Subject: laser welding platform for our weld rooms

Hello,

We are the automation group of a sheet-metal company and equip closed weld rooms for contract welding. We need a CNC laser welding gantry platform: a table and a galvanometer scan head, with three axes of motion between them. We will build about 60 a year.

The travel must be 800 x 500 x 200 mm, at 500 mm/s horizontally and 250 mm/s vertically, with a return to any point within ±0.05 mm. Laser power is 1,500 W. Leave 15 kg of capacity at the head for later attachments. Fixtures on the table weigh up to 100 kg. Many parts lie loose in their nests and must not be shaken out of place.

In use, with its service access closed, the machine has a floor space 2.4 m wide and 2.0 m deep, under ducts at 2.4 m. Two people must be able to roll it to another room on a smooth floor, so keep it under 500 kg.

Each room has one 230 V single-phase socket, 32 A to IEC 60309, and dry compressed air at 6 bar through an 8 mm hose. There is no cooling water. The air in the room reaches 30 °C. The wiring must follow IEC 60204-1. The room is the laser enclosure, and its door switch must be able to stop the beam and the axes. Nothing may drop when the power fails.

We are a sheet-metal and machine shop. We can't grind long guideways, and 60 machines a year don't justify moulds. Our fitters align machines with hand tools and a dial gauge, so adjustment has to be simple.

Please send us a design we can build from.

Regards,
Automation group

# The design

**What the loads come to**

The gantry has to stop from 500 mm/s before it hits anything solid. I allow 20 mm between a limit sensor and the buffer, which means 0.5²/(2 × 0.02) = 6.25 m/s². I estimate 62 kg for the bridge, 17 kg for the X carriage with the Z module and 15 kg for the slide with its head. With the 15 kg attachment, 109 kg moves along Y, 47 kg along X and 30 kg along Z.

**Still work, moving bridge**

A fixed bridge over a moving table would be stiffer. But a 1,400 x 1,140 x 12 mm aluminium table weighs 52 kg, so with a fixture 152 kg would move, and loose parts would feel every stop. The table therefore stands still and the bridge moves.

Four columns raise the Y modules 455 mm above the table. The front columns' feet begin 510 mm behind the table's front edge, which leaves the front open for loading. The Y motors lie inside the front ends of their modules. No carriage runs out over those overhanging ends: the column top plates reach forward to y = 395 mm, and the carriage's front edge stops at 429 mm.

**Two Y drives**

One Y motor on a 10 mm lead gives 2π × 1.27 × 0.9/0.010 = 720 N. The 109 kg needs 680 N, and each screw with its rotor acts like another 50 kg, so one motor falls short. It would also pull 622 mm off centre: 680 N × 0.622 m = 420 N m on guide blocks only 66 mm apart. Two motors run in step give 1,440 N against a need of about 1,310 N. With the head at one end of X, the nearer motor needs about 760 N and draws a little on its 2,150 N peak.

**A long X screw that must not whirl**

The X screw's bearings are 1,115 mm apart. With a 17.5 mm root, the allowed speed is 15.1 × 17.5/1,115² × 10⁷ = 2,130 rpm. A 10 mm lead needs 3,000 rpm for 500 mm/s. A 20 mm lead needs 1,500 rpm, so I use 20 x 20. Thrust falls to 360 N, which is enough to move the carriage but tight for stopping it. The Y screws span 736 mm and may run at 4,880 rpm, so they keep the 10 mm lead.

**Z and the plate that carries the head**

Z uses a 16 x 5 screw: 1,440 N rated against 294 N of weight. Its motor has a spring-applied brake, which must hold 294 × 0.005/2π = 0.23 N m.

The head hangs below the Z carriage on a 144 x 20 mm aluminium plate. The attachment and head apply about 9.81 × (15 × 0.21 + 10 × 0.15) = 46 N m. Over 134 mm of free plate the slope is 46,000 × 134/(69,000 × 96,000) = 0.9 mrad. A 10 mm plate would tilt eight times as much, and its lower tip would close the 1 mm gap to the module's end cap.

Taking the whole 30 kg at the lens axis, 262 mm from the rails, each of the four blocks sees about 600 N at rest, and about twice that when Y brakes. That is a small part of a size 15 block's catalogue rating.

**One section for four modules**

We can't grind guideways, so I buy ground rails and give them milled seats. All four modules use one 6063 extrusion, 140 mm wide. Its ledges and rail shoulders are milled in one clamping. A machine uses 4.0 m of it, or 240 m a year, which carries a die.

Carriages, end blocks and bearing blocks are milled 6061. Each fixed block takes the motor pilot and the preloaded bearing pair in one bore, so the motor lines up without shimming.

**Steel underneath**

The frame is welded S235 tube, 60 mm wide with 3 mm walls. Pads and column plates start at 15 mm and are milled to 12 mm after welding, which removes the distortion. Skins are 2 mm sheet, laser cut and folded where needed.

The bridge beam is an 80 x 140 x 5 mm tube. With 47 kg at the middle of 1,244 mm it sags 461 × 1,244³/(48 × 210,000 × 5.48 × 10⁶) = 0.016 mm.

**The scan head**

The collimator stands upright behind the head. A dichroic mirror turns the 10 mm beam forward to two galvanometers, and a camera looks along the same path. The larger mirror with its rotor has about 2.6 × 10⁻⁷ kg m². The rated 0.02 N m brings it to 2,000 °/s in roughly half a millisecond.

One block locates both galvanometers. A 160 mm field lens hangs below in a threaded ring. Metered air cools the optics, and a cross-jet keeps spatter off the lens.

**Keeping the fibre out of the tight chains**

The cables to the X and Z motors, the sensors on the bridge and the head run in drag chains of R75 and R50. The laser fibre is laid at R200 or more, so it can't share them. It leaves the table at the rear, hangs in a free loop and crosses to the slide in its own R200 chain, which rolls as Z moves. That arch sets the machine's height.

**Power, heat and stopping**

The full load adds up to 30 A, 6.9 kW, at rated power. A C32 breaker protects it, and everything behind that breaker alone is wired in 6 mm². The laser is air-cooled. Two fans move 900 m³/h, or 0.25 m³/s. With 4 kW of heat the air warms by 4,000/(0.25 × 1.2 × 1,005) = 13 K.

The stop button, key switch and room door switch open one safety relay. It opens both channels of the laser interlock at once, and its status output has the motion card brake the axes. The drives are set to brake by themselves if the card's bus falls silent. After 0.3 s the relay drops two contactors in series, the drives' torque and the Z brake's supply.

The main bought parts are the guides, screws, servos, galvanometers, optics, laser, chains and controls.

**Assembly and service**

The cabinet is welded, milled and coated, then fitted with its electrics. Table and columns follow. Each module is built on the bench, with nut housing and end blocks tightened last so that they find the screw's line. The left Y module is pinned as the datum, and the right one is set to it with a gauge. The bridge, Z unit, head, chains and fibre come after that.

Grease nipples are in the carriage sides. The rear panel hangs on two pins when unscrewed. A long key reaches the saddle screws from above with the bridge covers in place.

**Check against the brief**

- Travel: met, 802 x 502 x 202 mm between sensors.
- Speed: met by calculation, 500 mm/s in X and Y and 250 mm/s in Z.
- Return within ±0.05 mm: open. A metre of steel screw grows 0.012 mm per kelvin, so about 4 K would use up the allowance. The screws' warming must be worked out, and the return tested cold and warm.
- Laser power: met at the source, 1,500 W. The dichroic mirror and field lens have no power rating yet and must be ordered for it.
- 15 kg at the head: met for drive force. The plate tilts about 3 arcminutes, so the field is calibrated with the attachment fitted. Under Y braking at rated torque I estimate 0.5 mm of movement at the plate's tip, half its gap; to be measured.
- 100 kg on the table: strength met. With 981 N midway on a 538 mm span, a strip of table 450 mm wide sees about 12 MPa. It sags about 0.7 mm, so heavy fixtures should spread their load.
- Loose parts: the table doesn't move. Shake from the gantry is to be tested.
- Floor space: met. The width is at most 2.1 m with the screen swung out, and the depth an estimated 1.75 m with the keyboard drawer out and the fibre loop fully back.
- Height: met, about 2.12 m with Z at the top.
- Mass: under 500 kg isn't shown yet. The estimate is 400 kg, but a piece-by-piece sum may reach 455 kg. Finish that sum, cables included, before release, and weigh the first machine.
- Rolling by hand: four castors carry 300 kg each. On a dip in the floor two of them, diagonally opposite, carry nearly everything, and 455/2 = 228 kg would be too much for 150 kg castors. They are 83 mm high, so their wheels hang 3 mm above the floor while the machine stands on its feet. The feet screw up by 13 mm, which leaves them 10 mm clear for rolling. The push is to be tested.
- Supply and no water: air cooling is met, the 32 A limit not surely. The sum of 20 + 2.6 + 7.4 = 30 A leaves out the drives' power factor and peaks, which must be added before release. If the total passes 32 A, the axes must accelerate more gently. A regulator brings the 6 bar down to 4 bar.
- 30 °C room: about 43 °C at the fans by calculation; to be tested. The makers' ratings of laser, drives and C32 breaker must be checked for that air.
- Stopping, the Z brake and IEC 60204-1: provided for, except for X and Y when the mains or a drive fails; to be tested on every machine. The beam stops at once, but X and Y have no brakes and would coast if they lost their torque at once too. The relay's delayed contacts (stop category 1) therefore let the drives brake them first. At rated torque X stops last, after 2 × 0.022/0.5 = 0.09 s. The delay is set to 0.3 s and checked against the measured stopping time. If the mains or a drive fails, X and Y still coast, at worst into the buffers. Y then brings 209 kg × 0.5²/2 = 26 J to buffers rated for 36 J, and that could strike a hand. This hazard stays open: X and Y need brakes too, unless the risk assessment shows that nobody can reach them while they coast.
- Alignment with hand tools: met, one Y module is set to the other with a gauge.
- 60 a year in your shop: met, with no moulds and no ground ways. Three extruded sections need dies, and the head's sleeve uses only 7 m of its section a year, so price its die against milling the sleeve from solid.

Two more weak spots remain. At rated torque X needs 8.0 J/360 N = 22 mm to stop, so its buffers take the last 0.8 J; they can take 18 J. The drive must be set to brake harder: 400 N stops X in 20 mm, and its peak is 1,070 N. The free fibre loop may sag below R200 where it leaves the table, and must be measured on the first machine; if it does, it needs a support there.

design.py (build123d, millimetres) builds the pieces and their assembly, and ends with product, the parts list, where each made piece names the folder of its shop programs. Its other words: bodies: what moves as one, the first standing still; joins: how the copies of a body hold; joints: a tree, each at 0 in the pose drawn; after: joints that move first; holds_by: the pair that keeps a setting, or hand, or load; stops: copies that meet at the end of a range; couples: gears, screws, belts and cables; cables: drawn only; order: each copy with the way it comes from, and how far; show: about six seconds of the product at work; carries: the load of its use; yearly: how many are made in a year; spec: the ratings, loads, sizes and flows of such a product; drives: what moves each axis; tools: tool points with their payload; unit: two parts of one bought reducer or screw. Part 1 of 6:

FILE: design.py
"""CNC laser welding gantry platform: 800 x 500 x 200 mm of travel under a galvanometer scan head."""

import math
from typing import NamedTuple

from build123d import *


# x runs along the bridge from the table's middle, y from the table's front edge to the rear, z up from the floor.
RIGHT, LEFT, REAR, FRONT, UP, DOWN = (1, 0, 0), (-1, 0, 0), (0, 1, 0), (0, -1, 0), (0, 0, 1), (0, 0, -1)
SIDES = (-1, 1)

# ---------------------------------------------------------------- screws
PITCH = {3: 0.5, 4: 0.7, 5: 0.8, 6: 1, 8: 1.25, 10: 1.5, 12: 1.5, 16: 2}  # M12 is the glands' fine thread
CLEAR = {3: 3.4, 4: 4.5, 5: 5.5, 6: 6.6, 8: 9, 10: 11}
CAP_HEAD = {3: 5.5, 4: 7, 5: 8.5, 6: 10, 8: 13, 10: 16}  # ISO 4762
COUNTERBORE = {3: 6, 4: 8, 5: 9.5, 6: 11, 8: 14}
KEY = {3: 2.5, 4: 3, 5: 4, 6: 5, 8: 6, 10: 8}
SUNK_HEAD = 2.24  # ISO 10642, times d
CLINCH_HOLE, CLINCH_BODY = {3: 4.2, 4: 5.4, 5: 6.4}, {3: (6.3, 1.5), 4: (7.9, 2), 5: (8.7, 2)}  # self-clinching nuts
RIVET_HOLE, RIVET_NECK = {5: 7, 6: 9}, 5  # rivet nuts with a small countersunk head; their thread begins behind the neck
DOWEL, DOWEL_L, DOWEL_PRESS, DOWEL_SLIP, DOWEL_PROUD = 6, 16, 5.97, 6.03, 8
PIN, PIN_SLIP, PIN_L = 3, 3.03, 4  # the locating pins of galvanometers and dichroic
LEAD_IN = 0.5

# ---------------------------------------------------------------- cabinet
SHEET, BEND_R, PLATE, THIN_PLATE = 2, 2, 12, 8
RAW_PLATE = 15  # pads, column ends and saddles are cut from this, and milled level after welding
TABLE_W, TABLE_D, TABLE_T, TABLE_Z = 1400, 1140, 12, 650
CABINET_Y, CABINET_Z, APRON_Z, KNEE_Z = 154, 98, 534, 470
DECK_Z = TABLE_Z - TABLE_T
SKIN_X = TABLE_W / 2 - SHEET
FRONT_LINE = [(0, DECK_Z), (0, APRON_Z), (CABINET_Y, KNEE_Z), (CABINET_Y, CABINET_Z)]
TUBE, TUBE_WALL, TOP_RAIL_H, BOTTOM_RAIL_H = 60, 3, 40, 30  # welded frame
LEG_X = SKIN_X - TUBE / 2
LEG_Y = (CABINET_Y + SHEET + TUBE / 2, TABLE_D - SHEET - TUBE / 2)
FRAME_TOP = DECK_Z - PLATE
LEG_TOP = FRAME_TOP - TOP_RAIL_H
FRAME_BOTTOM = CABINET_Z + BOTTOM_RAIL_H
FLOOR_Z = FRAME_BOTTOM + SHEET
CROSS_L = 2 * LEG_X - TUBE
CROSS_Y = (58, 570, 970, LEG_Y[1])
FOOT_PLATE = (240, 100)
CASTOR_AT, CASTOR_HOLES, CASTOR_H, CASTOR_AXLE, CASTOR_WHEEL = (163, 30), (75, 45), 4, (20, -51), 64
FOOT_D, FOOT_PAD, FOOT_THREAD = 100, 10, 16
TABLE_PAD = 40
TABLE_SCREWS = [(s * x, y) for s in SIDES for x, y in ((LEG_X, 48), (220, 48), (LEG_X, 220), (220, CROSS_Y[1]), (220, LEG_Y[1]), (LEG_X, LEG_Y[1]))]
FIBRE_PORT, FIBRE_PORT_D, FIBRE_LEAN = (-305, 1045), 46, (0.4, 0.5, 1)
SPARE_PORT, SPARE_PORT_D = (505, 215), 80
SLOT_L, SLOT_W, SLOT_PITCH, ROW_PITCH = 26, 3, 32, 7
FRONT_VENTS = [(-463, 202, 10, 13), (0, 202, 15, 13), (463, 202, 10, 13)]  # middle, slots a row, rows
SIDE_VENT = (1030, 335, 4, 53)
# Two fans draw 900 m3/h in at the front and sides, and carry off 4 kW at 13 K.
FANS, FAN, FAN_D, FAN_T, FAN_HOLES = [(150, 440), (410, 440)], 225, 200, 80, 170  # rear panel
GRILLE_SLOT, GRILLE_PITCH, GRILLE_WEB, REAR_VENT = 6, 9, 8, (0, 220, 10, 13)  # too narrow for a finger
GUARD_T, GUARD_WIRE, GUARD_PITCH = 4, 2, 7  # on the fans' inner faces
REAR_RAIL_SCREWS, REAR_LEG_SCREWS, REAR_RAIL_Z = (-400, 50, 520), (250, 480), (CABINET_Z + BOTTOM_RAIL_H / 2, LEG_TOP + TOP_RAIL_H / 2)
REAR_SCREWS = [*[(x, z) for x in REAR_RAIL_SCREWS for z in REAR_RAIL_Z], *[(-LEG_X, z) for z in REAR_LEG_SCREWS]]
HANG_PINS, HANG_NECK, HANG_HEAD, HANG_HOLE, HANG_LIFT = [(x, REAR_RAIL_Z[1]) for x in (-550, 280)], 7, 11, 12, 2.3  # unscrewed, the rear panel hangs behind their heads
HANDLES, HANDLE = [(-540, 330), (400, 250)], (120, 36, 10)
INLET_X, INLET_PLATE_X, MAINS_Z, MAINS_GLAND, GAS_Z, GAS_INLET, INTERLOCK_Z = 600, 560, 200, 25, 300, 12, 380  # a fixed plate beside the rear panel
ISOLATOR_AT, ISOLATOR_HOLES, ISOLATOR_BODY, ISOLATOR_PLATE, KEY_AT = (258, 550), 36, (54, 60), (64, 3), (258, 460)  # on the right side, by the operator
PLUG_AT, MAINS_GLAND_NUT = (440, 1230, 32), (32, 6)
MAINS_CORD_D, MAINS_LEAD_D, MAINS_CORE_D, MAINS_CORE_PITCH = 16, 14, 5.3, 5.5  # 6 mm2: rubber cord, sheathed leads and single cores
LEAD_PORT, LEAD_PORT_D = (262, 548), 36

DOOR_Y, DOOR_Z, DOOR_W, DOOR_H, DOOR_GAP, DOOR_T = 640, 353, 624, 444, 3, 16
HINGE_IN, HINGE_D, HINGE_L, HINGE_PIN, DOOR_SWING = 9, 12, 20, 6, 100
STAY_R, STAY_T, STAY_FOOT, STAY_POST_AT, STAY_POST = (60, 104, 122), 5, 150, (111, 15), (12, 14)  # from the hinge: along the door, and inward
LATCH_X, LATCH_CUT, LATCH_SCREWS = -273, (23, 81), 96
JAMB_W, JAMB_T, JAMB_Y = 40, 4, 320
LATCH_DEEP = DOOR_T + JAMB_T + 0.6  # the cam passes behind the welded jamb

DRAWER_Z, DRAWER_TRAVEL = 562, 230
DRAWER_FRONT, DRAWER_FRONT_Z = (594, 60, 16), 565
TRAY_SIZE = (540, 300, 38)
DRAWER_OPENING = (572, 42)
SLIDE_L, SLIDE_H, SLIDE_T, SLIDE_Y = 300, 35, 12.7, 6  # 35 mm ball slide
SLIDE_OUTER_SCREWS, SLIDE_INNER_SCREWS = (120, 280), (100, 240)
HANGER_T, HANGER_H = 3, 44
PANEL_X, PANEL_Z, PANEL_W, PANEL_H, PANEL_DEEP = 503, 568, 318, 52, 25
BUTTON_PLATE_T, BUTTON_HOLE, STOP_X = 1.5, 22.3, -97  # 22 mm panel devices to IEC 60947-5-1
BUTTON_X = [-38 + 49 * i for i in range(4)]
PANEL_SCREWS = [(-148, 0), (148, 0)]

# ---------------------------------------------------------------- inside the cabinet
LASER_SIZE, LASER_Y, LASER_HOLES = (440, 600, 266), 610, (466, 500)  # 19 inch, 6U
COMPUTER_SIZE, COMPUTER_AT, COMPUTER_HOLES = (240, 340, 150), (470, 620), (266, 280)
VALVE_AT, VALVE_HOLES, VALVE_SIZE = (480, 1000), 56, (40, 60, 36)
COOLING_PORT, JET_PORT = ((-VALVE_SIZE[0] / 2, y, 20) for y in (-24, -8))  # the valve's outlets, both at the cross-jet's 4 bar
THROTTLE_BORE, THROTTLE_L = 1.2, 20  # meters the head's cooling air
EARTH_AT, PANEL_EARTH_AT, DOOR_EARTH_AT = {-1: (-560, 1020), 1: (624, 1050)}, (-460, 200), (250, -150)
EARTH_STUD, EARTH_WASHER, WELD_STUD = 6, (6.4, 11, 0.7), (7.5, 1, 12)
BOARD_PLATE_X, BOARD_PLATE_Y, BOARD_PLATE_W, BOARD_PLATE_FLANGE = -400, 700, 600, 32
BOARD_PLATE_H, BOARD_PLATE_SCREW_X, BOARD_PLATE_GAP = LEG_TOP - FLOOR_Z, BOARD_PLATE_X + 19, 5  # it stands on the floor, and ends under the rails
BOARD_TAB, BOARD_TAB_SCREW_Z = (5, 30, 24), LEG_TOP - 14
FLOOR_NUTS = {5: [(BOARD_PLATE_SCREW_X, y) for y in CROSS_Y[1:3]], 4: [(VALVE_AT[0] + s * VALVE_HOLES / 2, VALVE_AT[1]) for s in SIDES]}
FLOOR_NUTS[5] += [(COMPUTER_AT[0] + i * COMPUTER_HOLES[0] / 2, COMPUTER_AT[1] + j * COMPUTER_HOLES[1] / 2) for i in SIDES for j in SIDES]
DRIVE_SIZE, DRIVE_HOLES = (45, 150, 150), 166
DRIVES_AT = [(250 - 60 * i, 115) for i in range(4)]
FILTER_AT, FILTER_SIZE, FILTER_HOLES = (-235, 115), (60, 100, 50), 116
IO_AT, IO_SIZE, IO_HOLES, STANDOFF_L, STANDOFF_D = (-75, 115), (140, 90, 1.6), (130, 80), 10, 4.2
IO_ROW, IO_INPUTS = 36, [-49.5 + 11 * i for i in range(10)]  # sockets of the safety relay, three buttons, four Y and two X sensors
IO_SOCKETS = {"supply": -52, "junction": -35, "cooling": -20, "valve": -10, "card": 38}
DUCT_Y, DUCT_SIZE, DIN_Y, DIN_L, DIN_H, RAIL_SCREWS_X = -15, (560, 40, 40), -135, 560, 7.5, (-265, 265)
PLATE_SCREWS = {
    "drives": [(x, y + s * DRIVE_HOLES / 2) for x, y in DRIVES_AT for s in SIDES], "filter": [(FILTER_AT[0], FILTER_AT[1] + s * FILTER_HOLES / 2) for s in SIDES],
    "duct": [(x, DUCT_Y) for x in RAIL_SCREWS_X], "rail": [(x, DIN_Y) for x in RAIL_SCREWS_X],
}
DIN_UNITS = {  # place along the rail; width, height, depth
    "Circuit breaker": (-238, (36, 85, 70)), "Contactor": (-190, (45, 85, 95)), "Terminal row": (-65, (90, 55, 45)), "Drive breaker": (-4, (18, 85, 70)),
    "Safety relay": (20, (23, 100, 110)), "Control breaker": (44, (18, 85, 70)), "24 V supply": (100, (63, 125, 113)), "Fuse terminal": (140, (6, 58, 60)), "Scanner supply": (195, (55, 100, 100)),
}
SECOND_CONTACTOR_X = -140

# ---------------------------------------------------------------- columns
COLUMN, COLUMN_WALL, COLUMN_H, COLUMN_X, COLUMN_Y = 100, 4, 455, 622, (595, 995)
COLUMN_FOOT, COLUMN_BOLTS, COLUMN_PAD = (130, 170), (100, 140), (150, 180)
COLUMN_TOP, COLUMN_TOP_Y, COLUMN_TOP_SCREWS = (150, 300), -50, (-170, -33, 75)
COLUMN_TOP_PIN = -120
COLUMN_VENT, COLUMN_VENT_D = (-10, 983), 5.5
GUSSET, GUSSET_X = (135, 62), 38
COLUMN_WAY, COLUMN_WAY_D, COLUMN_PORT_Z, COLUMN_PORT_D = (-22, 24), 36, 1020, 40  # cable ways
TRAY_Z, TRAY_X, TRAY_Y, TRAY_T = 989, 825, (555, 1180), 3
TRAY_SCREWS_Y, TRAY_SCREW_Z, TRAY_FLANGE = (-28, 28), 970, 48

# ---------------------------------------------------------------- linear modules: u across, v along, w up from the base
MODULE_W, MODULE_FLOOR, MODULE_WALL, WALL_W = 140, 6, 5, 58
LEDGE_U, LEDGE_W, LEDGE_T, VOID_U = 33, 32, 8, (38, 58)
SHOULDER_U, SHOULDER_H, SEAT_STOCK = 54, 3, 0.5  # ledges and shoulders are extruded proud and milled in one clamping: the datums of rails and blocks
FIT_PLAY = 0.04  # off a spigot that locates
TONGUE_PLAY = 0.2  # off end blocks and nut housings, which find the screw's line before they are tightened
GROOVES_W = (30, 39, 48)
PORT_U, PORTS_W = 64, (7, 23)
COVER_HALF, COVER_W, COVER_TOP, COVER_PORT_U, COVER_RIB_U = 53, 71, 78, 16, 36
COVER_PORT_W = (COVER_W + COVER_TOP) / 2
CAP_T, CAP_H, CAP_FOOT, CAP_RELIEF = 10, 79, (144, 30), (108, 2)
AXIS_W, RAIL, RAIL_PITCH, RAIL_SINK = 37, 15, 60, 5.3  # size 15 profile rail
RAIL_U = SHOULDER_U - RAIL / 2
GUIDE, GUIDE_H, GUIDE_HOLES, GUIDE_V, GUIDE_PORT = (34, 61.4), 28, 26, 33, 23
CARRIAGE, CARRIAGE_T, EAR_U, EAR_TOP, EAR_HOLES = (144, 130), 10, 54, 80, (128, 116)
CARRIAGE_W = LEDGE_W + GUIDE_H
RIB_U, RIB_H, RIB_PLAY = 25, 4, 0.5  # under the carriage: the nut housing lies between two ribs, and one rail's blocks against one of them
HOUSING_HALF, HOUSING_V, HOUSING_BOTTOM, HOUSING_SCREWS, HOUSING_SCREWS_V = 29, (-45, 8), 15, (36, 22), -11
GREASE_W, GREASE_WAY, GREASE_THREAD, NUT_GREASE_V = CARRIAGE_W + CARRIAGE_T / 2, 2.5, (6, 0.75), -33
BLOCK_T, BLOCK_HALF, WING_SINK, COVER_SCREWS = 20, 31, 7, 10
BUFFER_U, BUFFER_W, BUFFER_D, BUFFER_L, BUFFER_STUD = 22, 62, 16, 16, 8  # 9 J each in a stroke of 7
FIXED_L, FIXED_WALL, FIXED_HALF, FIXED_SCREWS = 100, 8, 53, (90, 76)  # one block holds the thrust bearings and the motor
FIXED_BACK = FIXED_L - FIXED_WALL
FIXED_BEARING, IDLE_BEARING = (12, 28, 8), (10, 26, 8)  # 7001 and 6000
RETAINER_D, RETAINER_T, RETAINER_PCD, RETAINER_SINK, SHOULDER_D = 48, 8, 38, 7, 22
BEARING_PROUD = 0.2  # the outer rings stand out of their seat, so that the retainer clamps them at any tolerance
SPACER_D, SPACER_BORE = 17, 12.1
SPACER_L, LOCK_NUT_L, COUPLING, COUPLING_BACK, SCREW_END_BACK, SCREW_END_D = 10, 8, (34, 40), 54, 38, 10
COUPLING_HUB, CLAMP_SCREW_U, KEY_WAY_D = 14, 11, 9
SERVO, SERVO_PILOT, SERVO_PCD, SERVO_SHAFT, SERVO_FLANGE = 60, 50, 70, (14, 30), 8  # 60 mm servo flange
SERVO_L, BRAKE_L, ENCODER_L, PLUG_U, PLUG_W, PLUG_V = 68, 44, 30, 44, -10, (24, 48)
SERVO_HOLES = SERVO_PCD / math.sqrt(2)
SENSOR_W, SENSOR_OUT, SENSOR_PLATE, SENSOR_HOLES, SENSOR_SCREW_W = 15, 16, (120, 18, 2), 86, 9
FLAG_T, FLAG_OUT, FLAG_V, FLAG_SCREW_W, FLAG_SCREWS = 1.5, 7, (19, 49), 74, 20
LEAD_DUCT, LEAD_DUCT_V, LEAD_DUCT_SCREWS = (12, 18, 360), 626, 250
MOTOR_WAY_U, MOTOR_WAY_IN, MOTOR_WAY_OUT, SENSOR_WAY_D, SENSOR_WAY_V, FLOOR_SCREW_U = 46, (956, 15), (32, 15), 7, -70, 22


class Nut(NamedTuple):
    """A ball screw and its flanged nut to DIN 69051."""
    screw: float
    lead: float
    body: float
    flange: float
    flats: float
    circle: float
    bolt: int
    length: float


class Module(NamedTuple):
    """Places along a module, from its idle end."""
    name: str
    length: float
    motor: float  # the motor's flange
    low: float  # the carriage's middle on the first buffers
    travel: float  # from buffer to buffer
    pose: float
    rail: float
    nut: Nut
    overrun: float  # from a limit sensor's trip to the buffer
    blade: tuple  # the flag's ends, from the carriage's middle
    floor_screws: tuple

    @property
    def high(self):
        return self.low + self.travel

    @property
    def stops(self):
        return self.low - CARRIAGE[1] / 2 - BUFFER_L, self.high + CARRIAGE[1] / 2 + BUFFER_L

    @property
    def middle(self):
        return self.low + self.travel / 2

    @property
    def sensors(self):
        return self.low + self.overrun + self.blade[0], self.high - self.overrun + self.blade[1]


NUT_20, NUT_16, NUT_FLANGE_T = Nut(20, 10, 36, 58, 44, 47, 6, 57), Nut(16, 5, 28, 48, 40, 38, 5, 50), 10
X_NUT = NUT_20._replace(lead=20)  # the long X screw turns at half the speed, under its whirling speed
Y_MODULE = Module("Y", 980, 829, 106, 542, 280, 700, NUT_20, 20, (-31, 244), ())
X_MODULE = Module("X", 1387, 1387, 285, 842, 589, 1000, X_NUT, 20, FLAG_V, (95, 395, 695, 945, 1185))
Z_MODULE = Module("Z", 663, 663, 260, 222, 347, 380, NUT_16, 10, FLAG_V, (205, 445, 540))
Y_START, Y_LEVEL = 1142, TABLE_Z + COLUMN_H  # the Y modules run from the rear, and their motors lie in the front ends
X_TAIL_V = 13  # the block under the left end of the X cover

# ---------------------------------------------------------------- bridge
SADDLE_Y, SADDLE_Z, SADDLE = Y_START - Y_MODULE.pose, Y_LEVEL + EAR_TOP, (150, 136)
SADDLE_FRONT_V = 35  # the front screws; the beam lies between their heads and those of the rear ones
BRIDGE_D, END_PLATE_T, X_END_GAP = 100, 3, 2
BEAM_D, BEAM_H, BEAM_WALL, BEAM_PAD = 80, 140, 5, (50, 80)  # the X module lies on pads that are milled after welding
BEAM_Y, BEAM_Z, BEAM_X = SADDLE_Y - SADDLE_FRONT_V - PLATE / 2, SADDLE_Z + PLATE, -TABLE_W / 2 + END_PLATE_T
X_START = BEAM_X + X_END_GAP
BEAM_TOP, BEAM_END = BEAM_Z + BEAM_H, X_START + X_MODULE.length + X_END_GAP
X_LEVEL, BRIDGE_FRONT = 1276, BEAM_Y - COVER_TOP
HOOD_Z, HOOD_REAR, HOOD_SLOT, HOOD_LIPS, HOOD_SCREW_Y, HOOD_SCREWS_X = 1365, 843, 992, (12, 32), 858, (-600, -200, 200, 600)
HOOD_FRONT = BRIDGE_FRONT + 3  # the lip stands 5 clear of the carriage and its plate
HOOD_FOOT, KEY_HOLE = 26, 7  # a long key reaches the saddles' screws from above
TIE_MOUNTS, TIE_MOUNT_HOLE = [(x, HOOD_FRONT + 16) for x in (-433, 408)], 6.5
BOX_W, BOX_Y, BOX_TOP, BOX_CHAMFER, BOX_FLANGE, BOX_SCREWS_Y = 140, (725, 925), 1383, 32, 24, (760, 890)
BOX_SCREW_Z, BOX_WAY_Y, BOX_WAY = BEAM_Z + 15, 881, (56, 24)
BOX_PORT, BOX_PORT_D = (BEAM_Y - SENSOR_W, X_LEVEL - sum(VOID_U) / 2), 13
X_TRAY_X, X_TRAY_Y, X_TRAY_LIP, X_TRAY_SCREW_Y, X_TRAY_SCREWS_X = (-670, 260), (884, 1002), 20, 896, (-600, -200, 200)

# ---------------------------------------------------------------- X carriage and Z slide
HEAD_X, Z_START = X_START + X_MODULE.pose, 998
ADAPTER_W, ADAPTER_T, ADAPTER_Z = 150, 16, (1184, 1665)
ADAPTER_Y = BEAM_Y - EAR_TOP - ADAPTER_T
CABLE_PLATE_T, CABLE_PLATE_SCREWS_Z = 5, (1450, 1545, 1640)
CABLE_PLATE_X = HEAD_X - ADAPTER_W / 2 - CABLE_PLATE_T
Z_PLATE_W, Z_PLATE_Z, TONGUE = 144, (1051, 1664), (22, 998)
Z_PLATE_T, Z_PLATE_SINK = 20, 8  # the plate carries the head far below the carriage; its thickness and counterbores
Z_PLATE_Y = ADAPTER_Y - EAR_TOP - Z_PLATE_T
Z_PLATE_ROW, Z_PLATE_HOLES_Z, Z_PLATE_MIDDLE_Z = 62, (1100, 1135, 1238, 1315, 1432, 1515, 1628), (1276, 1315, 1388, 1432, 1515)
STRAPS_Z, STRAP, STRAP_SCREWS, STRAP_CHAIN_SCREWS = (1012, 1378), (74, 26, 3), 14, 24
HOSE_D, HOSE_X, CLIPS_Z = 22, -46, (1190, 1432)  # the hose's corrugations and the fibre's spiral wrap are smooth here
JUNCTION_AT, JUNCTION_SIZE, JUNCTION_SCREWS = (806, 1596), (52, 56, 36), 36


class Chain(NamedTuple):
    """A drag chain: a fixed run, a half turn of five links and a moving run."""
    pitch: float
    height: float
    width: float
    bars: tuple  # outside and inside the bend
    fixed: int
    moving: int

    @property
    def rise(self):
        return self.pitch / math.sin(math.radians(18))


X_CHAIN, Y_CHAIN, Z_CHAIN = Chain(47, 42, 70, (24, 12), 12, 5), Chain(46, 42, 70, (24, 12), 7, 6), Chain(31, 30, 46, (30, 20), 3, 17)
CHAIN_END, CHAIN_WALL, PIVOT_CAP, ANCHOR_SCREWS, ANCHOR_EAR = 38, 3, (14, 2), 40, 9
X_CHAIN_AT = (CABLE_PLATE_X - X_CHAIN.moving * X_CHAIN.pitch, 960, BEAM_TOP + SHEET + X_CHAIN.height / 2)
Y_CHAIN_AT = (770, 1091, TRAY_Z + Y_CHAIN.height / 2)
Z_CHAIN_AT = (CABLE_PLATE_X - 1 - Z_CHAIN.width / 2, 755, 1565)
X_CHAIN_TOP, X_CHAIN_LUG = X_CHAIN_AT[2] + X_CHAIN.rise, 31
X_ANCHOR = X_CHAIN_AT[0] + X_CHAIN.fixed * X_CHAIN.pitch + CHAIN_END / 2
Y_ANCHOR = Y_CHAIN_AT[1] - Y_CHAIN.fixed * Y_CHAIN.pitch - CHAIN_END / 2
Y_TOW, Y_TOW_Y, Y_TOW_SCREWS, Y_TOW_WAY, Y_TOW_WAY_Y = (96, 115), 793, (82, 96), (60, 36), 757
Z_ANCHOR, Z_ANCHOR_SCREWS, Z_ANCHOR_Y = Z_CHAIN_AT[2] - Z_CHAIN.fixed * Z_CHAIN.pitch - CHAIN_END / 2, 20, 783
# The fibre crosses from the X carriage to the slide in a chain that rolls with Z, and is clamped in both of its ends.
ARCH, ARCH_R, ARCH_BEND_LINKS, ARCH_AT, ARCH_YAW, BUNDLE_D = Chain(35, 36, 44, (34, 30), 4, 2), 200, 18, (-95, 925, 1830), 12, 28
ARCH_PLATE_T, ARCH_FOLD_R, ARCH_SCREWS, ARCH_ROOT, ARCH_ROOT_Z, ARCH_ROOT_X, ARCH_ROOT_SCREWS = 5, 8, 20, (40, 64), 1624, 29, 40  # its two brackets
TAIL_LEAN, TAIL_L, TAIL_W = 30, 110, 58  # the rear bracket's tail leads the bundle out behind the X chain
BUNDLE_CLAMP, BUNDLE_CLAMP_SCREWS, BUNDLE_CLAMP_SEAT = (59, 30, 42), 40, 36  # DIN 3015-1, group 4

# ---------------------------------------------------------------- scan head, from the lens axis on the sleeve's lower edge
HEAD_ASIDE, HEAD_Y, HEAD_Z = 38, 424, 952
LENS_X = HEAD_X + HEAD_ASIDE
SLEEVE, SLEEVE_Y, SLEEVE_R, SLEEVE_WALL, LID_T, LID_SCREWS = (116, 102, 116), 8, 10, 2.5, 10, (100, 86)
HEAD_REAR = SLEEVE_Y + SLEEVE[1] / 2
# The reflecting faces lie on the axes, and the lens's first glass is 20 below the second: the 10 mm beam passes at every angle of both mirrors.
BEAM_IN_X, BEAM_IN_Z, BEAM_BORE, LENS_GLASS_Z, FOCUS = 22, 17, 14, -3, 181
GALVO, GALVO_NOSE, GALVO_FLANGE, GALVO_HOLES, GALVO_SOCKET = (25, 31), 17, (30, 4), 23, (6, 9)
MIRROR_W, MIRROR_T, MIRROR_L, MIRROR_CORNER, MIRROR_CLIP, MIRROR_SWING = 24, 2, (16, 38), 3, 5, 11
CORE_X, CORE_FRONT, CORE_H, CORE_STEP, CHAMBER_X, BAY_X, BAY_H = (-30, 44), -21, 72, 20, (-20, 40), (-20, 34), 34
CHAMBER_H, CHAMBER_REAR = BEAM_IN_Z + MIRROR_L[0] / 2 + MIRROR_CLIP, MIRROR_L[1] / 2 + MIRROR_CLIP
CORE_REAR = HEAD_REAR - SLEEVE_WALL
CORE_SCREWS, GALVO_WAY, GALVO_WAY_D = [(-25, 48), (39, 48)], (-6, 48), 12
TIE_SCREWS, TIE_PINS = ([(BEAM_IN_X + s * 17, z) for s in SIDES for z in zs] for zs in ((41, 65), (53,)))
PROBE_THREAD, PROBE_L, PROBES = 4, 6, [(-14, -10, CHAMBER_H + GALVO_NOSE), (14, 30, CORE_H)]  # temperature probes, over the lens and between the galvanometers
DRIVER_SCREWS, DRIVER_SIZE = [(-12, 40), (28, 40)], (56, 92, 3)
LENS_THREAD, LENS_RING, LENS_RING_PCD, LENS_WAY, LENS_CELL, LENS_MOUTH = 79, (94, 12), 87, 76, 72, 66  # M79 x 1 scan lens thread
LENS_STEPS = ((86, 10), (92, 13))
LENS_FACE = -LID_T - LENS_RING[1] - sum(h for _, h in LENS_STEPS)
LAMPS, HEAD_PORTS, HEAD_PORT_D, HEAD_LEADS, SOCKET_H, PLUG_L = [(41, -33), (-41, 33)], [(13, 12), (40, 12)], (12, 8), (7, 4), 3, 22
SPLITTER, SPLITTER_Z, SPLITTER_BORE, DICHROIC_D, DICHROIC_SCREWS, DICHROIC_PIN = (60, 60, 132), -8, 20, 28, 44, (22, 8)
SPLITTER_Y = HEAD_REAR + SPLITTER[1] / 2
AIR_IN_Z, AIR_ELBOW, AIR_OUT = 90, (12, 18), (-28, 40)  # 60 l/min of filtered air cool dichroic, mirrors, galvanometers and driver
AIR_TAIL = (BEAM_IN_X - SPLITTER[0] / 2 - AIR_ELBOW[0], SPLITTER_Y, AIR_IN_Z + AIR_ELBOW[1])
COLLIMATOR_SCREWS, COLLIMATOR_H, C_MOUNT, C_MOUNT_PITCH = 46, 120, 25.4, 0.794  # C-mount, 1 inch x 32
BACK_Y, BACK_T, BACK_X, BACK_Z = HEAD_REAR + SPLITTER[1], 12, (-72, 58), (-35, 211)
NOZZLE_AT, NOZZLE_DIP, NOZZLE_TAIL = (0, -24), 25, 24  # blows across the beam, under the lens
CHEEK_T, CHEEK_SCREWS_Z = 22, (-10, 40, 85)
ARM_X, ARM_W, ARM_Z, ARM_NOSE_Z, ARM_SCREWS_X = -20, 50, Z_PLATE_Z[0] - HEAD_Z, 170, 26
ARM_FRONT_SCREWS, ARM_REAR_SCREWS = ([(ARM_X + s * ARM_SCREWS_X / 2, z) for s in SIDES for z in zs] for zs in ((114, 154), (114, 194)))

# ---------------------------------------------------------------- monitors
PIVOT_X, PIVOT_Y, SHELF_Z, BRACKET_Z = -762, LEG_Y[0], 600, (515, 608)
BRACKET_BOLTS = [(PIVOT_Y + s * 18, z) for s in SIDES for z in (533, 571)]
SWING_L, SWING_T, SWING_ANGLE, SWING_RANGE, SWING_HUB, SWING_END, SWING_BAR = 230, 22, 148, (-30, 90), 60, 40, 32
BUSH_D, BUSH_FLANGE, FRICTION_T, PIVOT_CAP_T, STOP_PIN_R = 20, (52, 14), 1, 8, 20  # journal, friction washers and stop pin
DISC_SPRING, DISC_SPRING_H = (20.4, 40, 1), 1.6  # DIN 2093 C 40, pressed from 2.3 free: 900 N, and 6 N m of friction
BUSH_H, BUSH_PLAY, PIVOT_CAP_EDGE = BUSH_FLANGE[1] + SWING_T + 2 * FRICTION_T + DISC_SPRING_H, 0.06, 2
SWING_Z = SHELF_Z + BUSH_FLANGE[1] + FRICTION_T
POST_D, POST_L, POST_SPIGOT, POST_THREAD = 32, 413, (20, 8), 22
SCREEN = dict(size=(495, 305, 14), deep=45, bezel=(7, 7, 18), vesa=100, z=878, reach=90, turn=29, tilt=8)  # VESA 100
VIEWER = dict(size=(195, 160, 24), deep=28, bezel=(17, 14, 26), vesa=75, z=1132, reach=30, turn=11, tilt=24)  # VESA 75
VESA_T = 3

# ---------------------------------------------------------------- on the table
DISCS, DISC_D, SAMPLE_T = [(-62, 392), (82, 392)], 130, 2
STRIPS, STRIP = [(-198 + 115 * i, 228) for i in range(4)], (28, 140)
SHIM_AT, SHIM, MOUSE_AT = (-620, 452), 94, (272, 100)


# ================================================================ features, used inside BuildPart
def grid(dx, dy, x=0, y=0):
    """The corners of a rectangle about x, y."""
    return [(x + i * dx / 2, y + j * dy / 2) for i in SIDES for j in SIDES]


def at_x(x, spots):
    return [(x, a, b) for a, b in spots]


def at_y(y, spots):
    return [(a, y, b) for a, b in spots]


def at_z(z, spots):
    return [(a, b, z) for a, b in spots]


def polar(r, degrees):
    return r * math.cos(math.radians(degrees)), r * math.sin(math.radians(degrees))


def aimed(spots, way):
    return Locations(*[Plane(spot, z_dir=way).location for spot in spots])


ON_BASE = (Align.CENTER, Align.CENTER, Align.MIN)


def block(xs, ys, zs, mode=Mode.ADD):
    with Locations((min(xs), min(ys), min(zs))):
        Box(abs(xs[1] - xs[0]), abs(ys[1] - ys[0]), abs(zs[1] - zs[0]), align=Align.MIN, mode=mode)


def span(size, middle=0):
    return middle - size / 2, middle + size / 2


def boss(spots, way, d, length, mode=Mode.ADD):
    with aimed(spots, way):
        Cylinder(d / 2, length, align=ON_BASE, mode=mode)


def drill(spots, way, d, depth):
    boss(spots, way, d, depth, Mode.SUBTRACT)


def tap(spots, way, d, depth):
    """A blind thread, drilled three pitches deeper. A through thread is a drill() at its major diameter."""
    drill(spots, way, d, depth)
    drill(spots, way, d - PITCH[d], depth + 3 * PITCH[d])


def counterbore(spots, way, d, depth, sink):
    drill(spots, way, CLEAR[d], depth)
    drill(spots, way, COUNTERBORE[d], sink)


def cone_mouth(spots, way, outer, inner):
    with aimed(spots, way):
        Cone(outer / 2, inner / 2, (outer - inner) / 2, align=ON_BASE, mode=Mode.SUBTRACT)


def countersink(spots, way, d, depth):
    drill(spots, way, CLEAR[d], depth)
    cone_mouth(spots, way, SUNK_HEAD * d, CLEAR[d])


def seat(spots, way, d, depth):
    """A bore that locates something, with its lead-in."""
    drill(spots, way, d, depth)
    cone_mouth(spots, way, d + 2 * LEAD_IN, d)


def pin_hole(spots, way):
    """Reamed blind, for a locating pin."""
    drill(spots, way, PIN_SLIP, PIN_L + 1)
    drill(spots, way, PIN - 0.2, PIN_L + 3)


def holes(spots, d):
    """Round holes in a sketch."""
    with Locations(*spots):
        Circle(d / 2, mode=Mode.SUBTRACT)


def window(spot, size, r=3):
    with Locations(spot):
        RectangleRounded(*size, r, mode=Mode.SUBTRACT)


def rounded(points, radii):
    """An outline whose corners have the given radii, by their number."""
    with BuildSketch() as outline:
        Polygon(*points, align=None)
        for i, r in radii.items():
            fillet(outline.vertices().sort_by_distance(points[i])[0], r)
    return outline.sketch


def mirrored(half):
    """The whole of an outline from its right half."""
    return half + [(-x, y) for x, y in reversed(half)]


def strip(line, t=SHEET, r=BEND_R):
    """The section of bent sheet that lies to the left of a line."""
    points = [Vector(*p) for p in line]
    ways = [(b - a).normalized() for a, b in zip(points, points[1:])]
    lefts = [Vector(-w.Y, w.X) for w in ways]
    other = [p + (m + n) * t / (1 + m.dot(n)) for p, m, n in zip(points, lefts[:1] + lefts, lefts + lefts[-1:])]
    radii = {}
    for i, (a, b) in enumerate(zip(ways, ways[1:]), 1):
        radii[i], radii[2 * len(points) - 1 - i] = (r + t, r) if a.cross(b).Z > 0 else (r, r + t)
    corners = [(p.X, p.Y) for p in points + other[::-1]]
    return rounded(corners, radii)


def pan(w, d, h):
    """A sheet on z = 0 with four flanges bent up."""
    for plane, across, along in ((Plane.XZ, w, d), (Plane.YZ, d, w)):
        section = strip([(-across / 2, h), (-across / 2, 0), (across / 2, 0), (across / 2, h)])
        extrude(plane * section, along / 2 - BEND_R - SHEET, both=True)


def tube(w, h, wall):
    with BuildSketch() as section:
        RectangleRounded(w, h, 2 * wall)
        RectangleRounded(w - 2 * wall, h - 2 * wall, wall, mode=Mode.SUBTRACT)
    return section.sketch


def vent_slots(fields, mode=Mode.SUBTRACT):
    """Staggered slots, every other row one short."""
    spots = [(x + (i - (n - row % 2 - 1) / 2) * SLOT_PITCH, y + (row - (rows - 1) / 2) * ROW_PITCH) for x, y, n, rows in fields for row in range(rows) for i in range(n - row % 2)]
    with Locations(*spots):
        SlotOverall(SLOT_L, SLOT_W, mode=mode)


def turned(profile):
    """A body about z from its (radius, z) outline."""
    revolve(Plane.XZ * rounded(profile, {}), Axis.Z)


# ================================================================ frame
def leg(spots, way):
    with BuildPart() as part:
        extrude(Plane.XY.offset(CABINET_Z) * tube(TUBE, TUBE, TUBE_WALL), LEG_TOP - CABINET_Z)
        seat(spots, way, RIVET_HOLE[6 if way == RIGHT else 5], TUBE_WALL)
    return part.part


def make_front_leg():
    return leg(at_x(-TUBE / 2, [(y - LEG_Y[0], z) for y, z in BRACKET_BOLTS]), RIGHT)


def make_rear_leg():
    return leg([(0, TUBE / 2, z) for z in REAR_LEG_SCREWS], FRONT)


def make_top_side_rail():
    with BuildPart() as part:
        extrude(Plane.XZ * tube(TUBE, TOP_RAIL_H, TUBE_WALL), (LEG_Y[1] - CROSS_Y[0] + TUBE) / 2, both=True)
    return part.part


def make_top_cross_rail():
    with BuildPart() as part:
        extrude(Plane.YZ * tube(TUBE, TOP_RAIL_H, TUBE_WALL), CROSS_L / 2, both=True)
        seat([(x, TUBE / 2, 0) for x in (*REAR_RAIL_SCREWS, *[x for x, _ in HANG_PINS])], FRONT, RIVET_HOLE[5], TUBE_WALL)
    return part.part


def make_bottom_cross_rail():
    with BuildPart() as part:
        extrude(Plane.YZ * tube(TUBE, BOTTOM_RAIL_H, TUBE_WALL), CROSS_L / 2, both=True)
        seat([(x, TUBE / 2, 0) for x in REAR_RAIL_SCREWS], FRONT, RIVET_HOLE[5], TUBE_WALL)
    return part.part


def make_bottom_runner():
    with BuildPart() as part:
        extrude(Plane.XZ * tube(TUBE, BOTTOM_RAIL_H, TUBE_WALL), (LEG_Y[1] - LEG_Y[0] - TUBE) / 2, both=True)
        seat([(0, LASER_Y - sum(LEG_Y) / 2 + s * LASER_HOLES[1] / 2, BOTTOM_RAIL_H / 2) for s in SIDES], DOWN, RIVET_HOLE[6], TUBE_WALL)
    return part.part


def make_foot_plate():
    """Under a leg, which stands on the origin."""
    with BuildPart() as part:
        with BuildSketch():
            with Locations((-TUBE / 2, -TUBE / 2)):
                RectangleRounded(*FOOT_PLATE, 4, align=Align.MIN)
            holes([(0, 0)], FOOT_THREAD)
            holes(grid(*CASTOR_HOLES, *CASTOR_AT), 6)
        extrude(amount=PLATE / 2, both=True)
    return part.part


def make_table_pad():
    with BuildPart() as part:
        with BuildSketch():
            RectangleRounded(TABLE_PAD, TABLE_PAD, 4)
            holes([(0, 0)], 6)
        extrude(amount=PLATE)
    return part.part


def make_column_pad():
    with BuildPart() as part:
        with BuildSketch():
            RectangleRounded(*COLUMN_PAD, 4)
            holes(grid(*COLUMN_BOLTS), 10)
            with Locations((0, COLUMN_WAY[1])):  # the cable way, of a left or a right column
                SlotCenterToCenter(-2 * COLUMN_WAY[0], COLUMN_WAY_D, mode=Mode.SUBTRACT)
        extrude(amount=PLATE)
    return part.part


def make_door_jamb():
    with BuildPart() as part:
        Box(JAMB_T, JAMB_W, LEG_TOP - FRAME_BOTTOM, align=ON_BASE)
    return part.part


def make_plate_tab():
    """Hangs under a cross rail, behind the electrical plate."""
    t, wide, high = BOARD_TAB
    with BuildPart() as part:
        block((0, t), span(wide), (-high, 0))
        drill([(0, 0, BOARD_TAB_SCREW_Z - LEG_TOP)], RIGHT, 5, t)
    return part.part


def make_door_stay():
    """A quadrant about the hinge, welded to the door's lower flange; its hook meets the stay post."""
    (inner, outer, hook), (x, y) = STAY_R, STAY_POST_AT
    root, flange = SHEET + BEND_R + 1 - HINGE_IN, DOOR_T - HINGE_IN - 1
    meets = DOOR_SWING + math.degrees(math.atan2(y, x) + math.asin(STAY_POST[0] / 2 / math.hypot(x, y)))
    with BuildPart() as part:
        with BuildSketch():
            for r, start in ((outer, 0), (hook, meets)):
                with BuildSketch():
                    Circle(r)
                    Polygon((0, 0), *[polar(2 * hook, a) for a in (start, (start + meets + 12) / 2, meets + 12)], align=None, mode=Mode.INTERSECT)
            Circle(inner, mode=Mode.SUBTRACT)
            with Locations((inner - 20, root)):
                Rectangle(STAY_FOOT - inner + 20, flange - root, align=Align.MIN)
        extrude(amount=STAY_T / 2, both=True)
    return part.part


def make_stay_post():
    with BuildPart() as part:
        Cylinder(STAY_POST[0] / 2, STAY_POST[1], align=ON_BASE)
    return part.part


def make_slide_hanger():
    with BuildPart() as part:
        with BuildSketch():
            Rectangle(CROSS_Y[1] + TUBE / 2 - SLIDE_Y, HANGER_H, align=(Align.MIN, Align.MAX))
            holes([(y, DRAWER_Z - LEG_TOP) for y in SLIDE_OUTER_SCREWS], CLEAR[4])
        extrude(amount=HANGER_T / 2, both=True)
    return part.part


def make_cabinet_floor():
    with BuildPart() as part:
        with BuildSketch():
            with Locations((0, sum(LEG_Y) / 2)):
                Rectangle(2 * LEG_X, LEG_Y[1] - LEG_Y[0] + TUBE - 8)
            with Locations(*[(s * LEG_X, y) for s in SIDES for y in LEG_Y]):
                RectangleRounded(TUBE + 12, TUBE + 12, 4, mode=Mode.SUBTRACT)
            holes(grid(*LASER_HOLES, 0, LASER_Y), CLEAR[6])
            for d, spots in FLOOR_NUTS.items():
                holes(spots, CLINCH_HOLE[d])
            holes(EARTH_AT.values(), EARTH_STUD)
        extrude(amount=SHEET)
    return part.part


# ================================================================ skins, doors and table
def make_front_skin():
    with BuildPart() as part:
        extrude(Plane.YZ * strip(FRONT_LINE), SKIN_X, both=True)
        with BuildSketch(Plane.XZ):
            with Locations((0, DRAWER_Z)):
                RectangleRounded(*DRAWER_OPENING, 2)
            with Locations((PANEL_X, PANEL_Z)):
                RectangleRounded(PANEL_W, PANEL_H, 2)
        extrude(amount=-SHEET, mode=Mode.SUBTRACT)
        with BuildSketch(Plane.XZ.offset(-CABINET_Y)):
            vent_slots(FRONT_VENTS, Mode.ADD)
        extrude(amount=-SHEET, mode=Mode.SUBTRACT)
    return part.part


def side_skin(with_bracket):
    with BuildPart() as part:
        with BuildSketch():
            Polygon(*FRONT_LINE, (TABLE_D, CABINET_Z), (TABLE_D, DECK_Z), align=None)
            window((DOOR_Y, DOOR_Z), (DOOR_W + 2 * DOOR_GAP, DOOR_H + 2 * DOOR_GAP), 2)
            if with_bracket:
                holes(BRACKET_BOLTS, CLEAR[6])
                holes([LEAD_PORT], LEAD_PORT_D)
            else:
                holes([ISOLATOR_AT, KEY_AT], BUTTON_HOLE)
                holes(grid(ISOLATOR_HOLES, ISOLATOR_HOLES, *ISOLATOR_AT), CLEAR[4])
            vent_slots([SIDE_VENT])
        extrude(amount=SHEET)
    return part.part


def make_left_skin():
    return side_skin(True)


def make_right_skin():
    return side_skin(False)


HANDLE_SCREWS = [(k, z) for x, z in HANDLES for k in span(HANDLE[0], x)]
FAN_SCREWS = [spot for fan in FANS for spot in grid(FAN_HOLES, FAN_HOLES, *fan)]


def make_inlet_plate():
    with BuildPart() as part:
        with BuildSketch():
            with Locations((INLET_PLATE_X, CABINET_Z)):
                Rectangle(SKIN_X - INLET_PLATE_X, DECK_Z - CABINET_Z - 1, align=Align.MIN)
            holes([(INLET_X, MAINS_Z)], MAINS_GLAND + 0.5)
            holes([(INLET_X, GAS_Z), (INLET_X, INTERLOCK_Z)], GAS_INLET + 0.5)
        extrude(amount=SHEET)
    return part.part


def make_rear_panel():
    with BuildPart() as part:
        with BuildSketch():
            with Locations((2 - SKIN_X, CABINET_Z + 1)):
                RectangleRounded(SKIN_X + INLET_PLATE_X - 4, DECK_Z - CABINET_Z - 6, 2, align=Align.MIN)
            holes(REAR_SCREWS + HANDLE_SCREWS, CLEAR[5])
            holes([(x, z - HANG_LIFT) for x, z in HANG_PINS], HANG_HOLE)
            holes(FAN_SCREWS, CLEAR[4])
            holes([PANEL_EARTH_AT], EARTH_STUD)
            vent_slots([REAR_VENT])
            rows = int(FAN_D / GRILLE_PITCH)
            for row in range(rows):
                up = (row - (rows - 1) / 2) * GRILLE_PITCH
                long = round(math.sqrt((FAN_D / 2) ** 2 - up ** 2) - GRILLE_WEB / 2)
                with Locations(*[(x + s * (long + GRILLE_WEB) / 2, z + up) for x, z in FANS for s in SIDES]):
                    SlotOverall(long, GRILLE_SLOT, mode=Mode.SUBTRACT)
        extrude(amount=SHEET)
    return part.part


def make_door():
    with BuildPart() as part:
        pan(DOOR_W, DOOR_H, DOOR_T)
        for s in SIDES:  # room for the hinges
            block((DOOR_W / 2 - 24, DOOR_W / 2), (s * (DOOR_H / 2 - SHEET - BEND_R), s * DOOR_H), (0, DOOR_T), Mode.SUBTRACT)
        block(span(LATCH_CUT[0], LATCH_X), span(LATCH_CUT[1]), (0, SHEET), Mode.SUBTRACT)
        drill([(LATCH_X, s * LATCH_SCREWS / 2, 0) for s in SIDES], UP, CLEAR[4], SHEET)
    return part.part


def make_table():
    with BuildPart() as part:
        with BuildSketch():
            with Locations((0, TABLE_D / 2)):
                RectangleRounded(TABLE_W, TABLE_D, 2)
            holes([spot for s in SIDES for y in COLUMN_Y for spot in grid(*COLUMN_BOLTS, s * COLUMN_X, y)], CLEAR[10])
            holes([(s * (COLUMN_X + COLUMN_WAY[0]), y + COLUMN_WAY[1]) for s in SIDES for y in COLUMN_Y], COLUMN_WAY_D)
            holes([FIBRE_PORT], FIBRE_PORT_D)
            holes([SPARE_PORT], SPARE_PORT_D)
        extrude(amount=TABLE_T)
        countersink(at_z(TABLE_T, TABLE_SCREWS), DOWN, 6, TABLE_T)
    return part.part


def make_drawer_front():
    with BuildPart() as part:
        pan(*DRAWER_FRONT)
    return part.part

def make_drawer_tray():
    w, d, h = TRAY_SIZE
    with BuildPart() as part:
        pan(w, d, h)
        for s in SIDES:
            drill([(s * w / 2, SLIDE_Y + y + DRAWER_FRONT[2] - SHEET - d / 2, h / 2) for y in SLIDE_INNER_SCREWS], (-s, 0, 0), CLEAR[4], SHEET)
    return part.part


def make_button_recess():
    with BuildPart() as part:
        pan(PANEL_W + 2 * SHEET, PANEL_H + 2 * SHEET, PANEL_DEEP)
        with BuildSketch():
            RectangleRounded(PANEL_W - 44, 32, 3)
        extrude(amount=SHEET, mode=Mode.SUBTRACT)
        drill(at_z(0, PANEL_SCREWS), UP, CLINCH_HOLE[3], SHEET)
    return part.part


def make_button_plate():
    with BuildPart() as part:
        with BuildSketch():
            RectangleRounded(PANEL_W - 6, PANEL_H - 6, 2)
            holes([(x, 0) for x in (STOP_X, *BUTTON_X)], BUTTON_HOLE)
            holes(PANEL_SCREWS, CLEAR[3])
        extrude(amount=BUTTON_PLATE_T)
    return part.part


def make_electrical_plate():
    half = BOARD_PLATE_H / 2
    with BuildPart() as part:
        extrude(Plane.YZ * strip([(half - BOARD_PLATE_GAP, 0), (-half, 0), (-half, -BOARD_PLATE_FLANGE)]), BOARD_PLATE_W / 2, both=True)
        drill([(BOARD_PLATE_Y - y, -half, BOARD_PLATE_X - BOARD_PLATE_SCREW_X) for y in CROSS_Y[1:3]], REAR, CLEAR[6], SHEET)
        with BuildSketch():  # open slots for the tabs' screws
            with Locations(*[(BOARD_PLATE_Y - y, half) for y in CROSS_Y[1:3]]):
                SlotCenterToCenter(2 * (LEG_TOP - BOARD_TAB_SCREW_Z + 2), CLEAR[6], 90)
        extrude(amount=-SHEET, mode=Mode.SUBTRACT)
        drill(at_z(0, sum(PLATE_SCREWS.values(), [])), DOWN, CLINCH_HOLE[4], SHEET)
        drill(at_z(0, grid(*IO_HOLES, *IO_AT)), DOWN, STANDOFF_D, SHEET)
    return part.part


def make_interface_board():
    with BuildPart() as part:
        with BuildSketch():
            Rectangle(*IO_SIZE[:2])
            holes(grid(*IO_HOLES), 3.2)
        extrude(amount=IO_SIZE[2])
    return part.part


def make_setting_plate():
    with BuildPart() as part:
        with BuildSketch():
            RectangleRounded(SHIM, SHIM, 4)
        extrude(amount=HANGER_T)
    return part.part


def make_sample_strip():
    with BuildPart() as part:
        Box(*STRIP, SAMPLE_T, align=ON_BASE)
    return part.part


# ================================================================ columns
def make_column_tube():
    with BuildPart() as part:
        extrude(Plane.XY.offset(TABLE_Z + PLATE) * tube(COLUMN, COLUMN, COLUMN_WALL), COLUMN_H - 2 * PLATE)
        drill([(0, COLUMN / 2, COLUMN_PORT_Z)], FRONT, COLUMN_PORT_D, COLUMN_WALL)
        drill([(-COLUMN / 2, *COLUMN_VENT)], RIGHT, COLUMN_VENT_D, COLUMN_WALL)
        drill([(COLUMN / 2, y, TRAY_SCREW_Z) for y in TRAY_SCREWS_Y], LEFT, 4, COLUMN_WALL)
    return part.part


def make_column_foot():
    with BuildPart() as part:
        with BuildSketch():
            RectangleRounded(*COLUMN_FOOT, 4)
            holes(grid(*COLUMN_BOLTS), CLEAR[10])
            window((0, 0), (COLUMN - 16, COLUMN - 16), 12)
        extrude(amount=PLATE)
    return part.part


def make_column_top():
    with BuildPart() as part:
        with BuildSketch():
            with Locations((0, COLUMN_TOP_Y)):
                RectangleRounded(*COLUMN_TOP, 4)
            holes([(s * PORT_U, y) for s in SIDES for y in COLUMN_TOP_SCREWS], CLEAR[6])
            holes([(0, COLUMN_TOP_PIN)], DOWEL_PRESS)
        extrude(amount=PLATE)
    return part.part


def make_column_gusset():
    long, high = GUSSET
    with BuildPart() as part:
        with BuildSketch():
            Polygon((0, 0), (-long, 0), (-long, -6), (-20, -high), (0, -high), align=None)
        extrude(amount=THIN_PLATE / 2, both=True)
    return part.part


Y_ANCHOR_SCREWS = [(x, Y_ANCHOR) for x in span(Y_CHAIN.width + 2 * ANCHOR_EAR, Y_CHAIN_AT[0])]
TRAY_SCREWS = [(y + k, TRAY_SCREW_Z) for y in COLUMN_Y for k in TRAY_SCREWS_Y]


def make_chain_tray():
    inner = COLUMN_X + COLUMN / 2
    with BuildPart() as part:
        section = strip([(TRAY_X, TRAY_Z + 18), (TRAY_X, TRAY_Z), (inner, TRAY_Z), (inner, TRAY_Z - TRAY_FLANGE)], TRAY_T, TRAY_T)
        extrude(Plane.XZ.offset(-TRAY_Y[0]) * section, TRAY_Y[1] - TRAY_Y[0], dir=REAR)
        with BuildSketch(Plane.XY.offset(TRAY_Z - TRAY_T)):
            Polygon((inner + 20, TRAY_Y[0]), (TRAY_X + 5, TRAY_Y[0]), (TRAY_X + 5, TRAY_Y[0] + 140), (TRAY_X - 10, TRAY_Y[0] + 140), align=None)
        extrude(amount=30, mode=Mode.SUBTRACT)
        drill(at_x(inner, TRAY_SCREWS), RIGHT, CLEAR[5], TRAY_T)  # wide, for the columns' play on the table
        drill(at_z(TRAY_Z, Y_ANCHOR_SCREWS), DOWN, CLINCH_HOLE[5], TRAY_T)
    return part.part


# ================================================================ monitor arm
def make_bracket_plate():
    with BuildPart() as part:
        with BuildSketch():
            with Locations((PIVOT_Y, sum(BRACKET_Z) / 2)):
                RectangleRounded(TUBE, BRACKET_Z[1] - BRACKET_Z[0], 4)
            holes(BRACKET_BOLTS, CLEAR[6])
        extrude(amount=THIN_PLATE)
    return part.part


def make_bracket_shelf():
    """About the pivot."""
    with BuildPart() as part:
        with BuildSketch():
            Rectangle(-TABLE_W / 2 - THIN_PLATE - PIVOT_X, TUBE, align=(Align.MIN, Align.CENTER))
            Circle(TUBE / 2)
            holes([(0, 0)], 10)
            holes([polar(STOP_PIN_R, SWING_ANGLE + 180)], DOWEL_PRESS)
        extrude(amount=PLATE)
    return part.part


def make_bracket_gusset():
    with BuildPart() as part:
        with BuildSketch():
            Polygon((0, 0), (-34, 0), (-40, -6), (-66, -6), (-66, -10), (-8, -60), (0, -60), align=None)  # clears the pivot screw
        extrude(amount=THIN_PLATE / 2, both=True)
    return part.part


def make_pivot_bush():
    flange_d, flange_h = BUSH_FLANGE
    r, top = (BUSH_D - BUSH_PLAY) / 2, BUSH_H
    with BuildPart() as part:
        turned([(CLEAR[10] / 2, 0), (flange_d / 2, 0), (flange_d / 2, flange_h - LEAD_IN), (flange_d / 2 - LEAD_IN, flange_h), (r, flange_h), (r, top - LEAD_IN), (r - LEAD_IN, top), (CLEAR[10] / 2, top)])
        drill([(-STOP_PIN_R, 0, 0)], UP, DOWEL + 0.2, flange_h)
    return part.part


def make_pivot_cap():
    r = BUSH_FLANGE[0] / 2
    with BuildPart() as part:
        turned([(0, 0), (r, 0), (r, PIVOT_CAP_T - PIVOT_CAP_EDGE), (r - PIVOT_CAP_EDGE, PIVOT_CAP_T), (0, PIVOT_CAP_T)])
        countersink([(0, 0, PIVOT_CAP_T)], DOWN, 10, PIVOT_CAP_T)
    return part.part


def make_swing_arm():
    """From the pivot along x. The stop pin runs in the curved slot of its underside."""
    slot_w = DOWEL + 1
    spare = math.degrees(0.5 / STOP_PIN_R)
    with BuildPart() as part:
        with BuildSketch() as outline:
            Circle(SWING_HUB / 2)
            Rectangle(SWING_L, SWING_BAR, align=(Align.MIN, Align.CENTER))
            with Locations((SWING_L, 0)):
                Circle(SWING_END / 2)
            fillet([v for v in outline.vertices() if abs(abs(v.Y) - SWING_BAR / 2) < 0.01], 20)
        extrude(amount=SWING_T)
        seat([(0, 0, 0)], UP, BUSH_D, SWING_T)
        seat([(SWING_L, 0, SWING_T)], DOWN, *POST_SPIGOT)
        counterbore([(SWING_L, 0, 0)], UP, 8, SWING_T, 8)
        with BuildSketch():
            with BuildLine(mode=Mode.PRIVATE) as way:
                CenterArc((0, 0), STOP_PIN_R, 180 - SWING_RANGE[1] + spare, SWING_RANGE[1] - SWING_RANGE[0] - 2 * spare)
            SlotArc(way.wire(), slot_w)
        extrude(amount=6, mode=Mode.SUBTRACT)
    return part.part


def make_monitor_post():
    r, spigot, foot = POST_D / 2, (POST_SPIGOT[0] - BUSH_PLAY) / 2, 1 - POST_SPIGOT[1]
    with BuildPart() as part:
        turned([(0, foot), (spigot - LEAD_IN, foot), (spigot, foot + LEAD_IN), (spigot, 0), (r, 0), (r, POST_L), (0, POST_L)])
        tap([(0, 0, foot)], UP, 8, POST_THREAD)
    return part.part


# ================================================================ linear modules
def base_section(stock=0):
    edge, wall, top = MODULE_W / 2, MODULE_W / 2 - MODULE_WALL, LEDGE_W + SHOULDER_H
    grooves = [p for w in GROOVES_W for p in ((edge, w - 1), (edge - 0.8, w), (edge, w + 1))]
    ledge = [(SHOULDER_U - stock, top), (SHOULDER_U - stock, LEDGE_W + stock), (LEDGE_U, LEDGE_W + stock)]
    half = [(edge - 1, 0), (edge, 1), *grooves, (edge, WALL_W - 1), (edge - 1, WALL_W), (wall, WALL_W), (wall, top), *ledge, (LEDGE_U, MODULE_FLOOR + 1), (LEDGE_U - 1, MODULE_FLOOR)]
    with BuildSketch() as section:
        Polygon(*mirrored(half), align=None)
        for s in SIDES:
            window((s * sum(VOID_U) / 2, (MODULE_WALL + LEDGE_W - LEDGE_T) / 2), (VOID_U[1] - VOID_U[0], LEDGE_W - LEDGE_T - MODULE_WALL), 2)
    return section.sketch


def rail_holes(length):
    count = (length - 20) // RAIL_PITCH + 1
    return [(i - (count - 1) / 2) * RAIL_PITCH for i in range(count)]


def end_blocks(m):
    """The middles of the idle bearing's block and, on X, of the second stop and the cover's tail support. Y and Z stop on the fixed block."""
    idle, stop = m.stops[0] - BLOCK_T / 2, m.stops[1] + BLOCK_T / 2
    return {"Y": [idle], "X": [idle, stop, X_TAIL_V], "Z": [idle]}[m.name]


def capped_ends(m):
    return [] if m.name == "X" else [(0, REAR), (m.length, FRONT)]


CAP_PORTS = [(s * PORT_U, w) for s in SIDES for w in PORTS_W]
COVER_PORTS = [(s * COVER_PORT_U, COVER_PORT_W) for s in SIDES]
Y_FIXINGS = [(s * PORT_U, Y_START - y - v) for s in SIDES for y in COLUMN_Y for v in COLUMN_TOP_SCREWS]
FIXED_PINS = [(s * FIXED_SCREWS[0] / 2, 0) for s in SIDES]
RETAINER_SCREWS = [polar(RETAINER_PCD / 2, a) for a in (45, 135, 225, 315)]
COVER_END_V = 6  # the last cover screws, from the motor's flange
X_COVER_SCREWS = [(s * COVER_RIB_U, v) for s in SIDES for v in (*[b + k * COVER_SCREWS / 2 for b in end_blocks(X_MODULE)[:2] for k in SIDES], X_TAIL_V - COVER_SCREWS / 2, X_MODULE.motor - COVER_END_V)]


def floor_pins(m):
    """Two pins line a module up on what carries it."""
    return [(0, v) for v in ([m.floor_screws[0], m.floor_screws[-1]] if m.floor_screws else [Y_START - y - COLUMN_TOP_PIN for y in COLUMN_Y])]
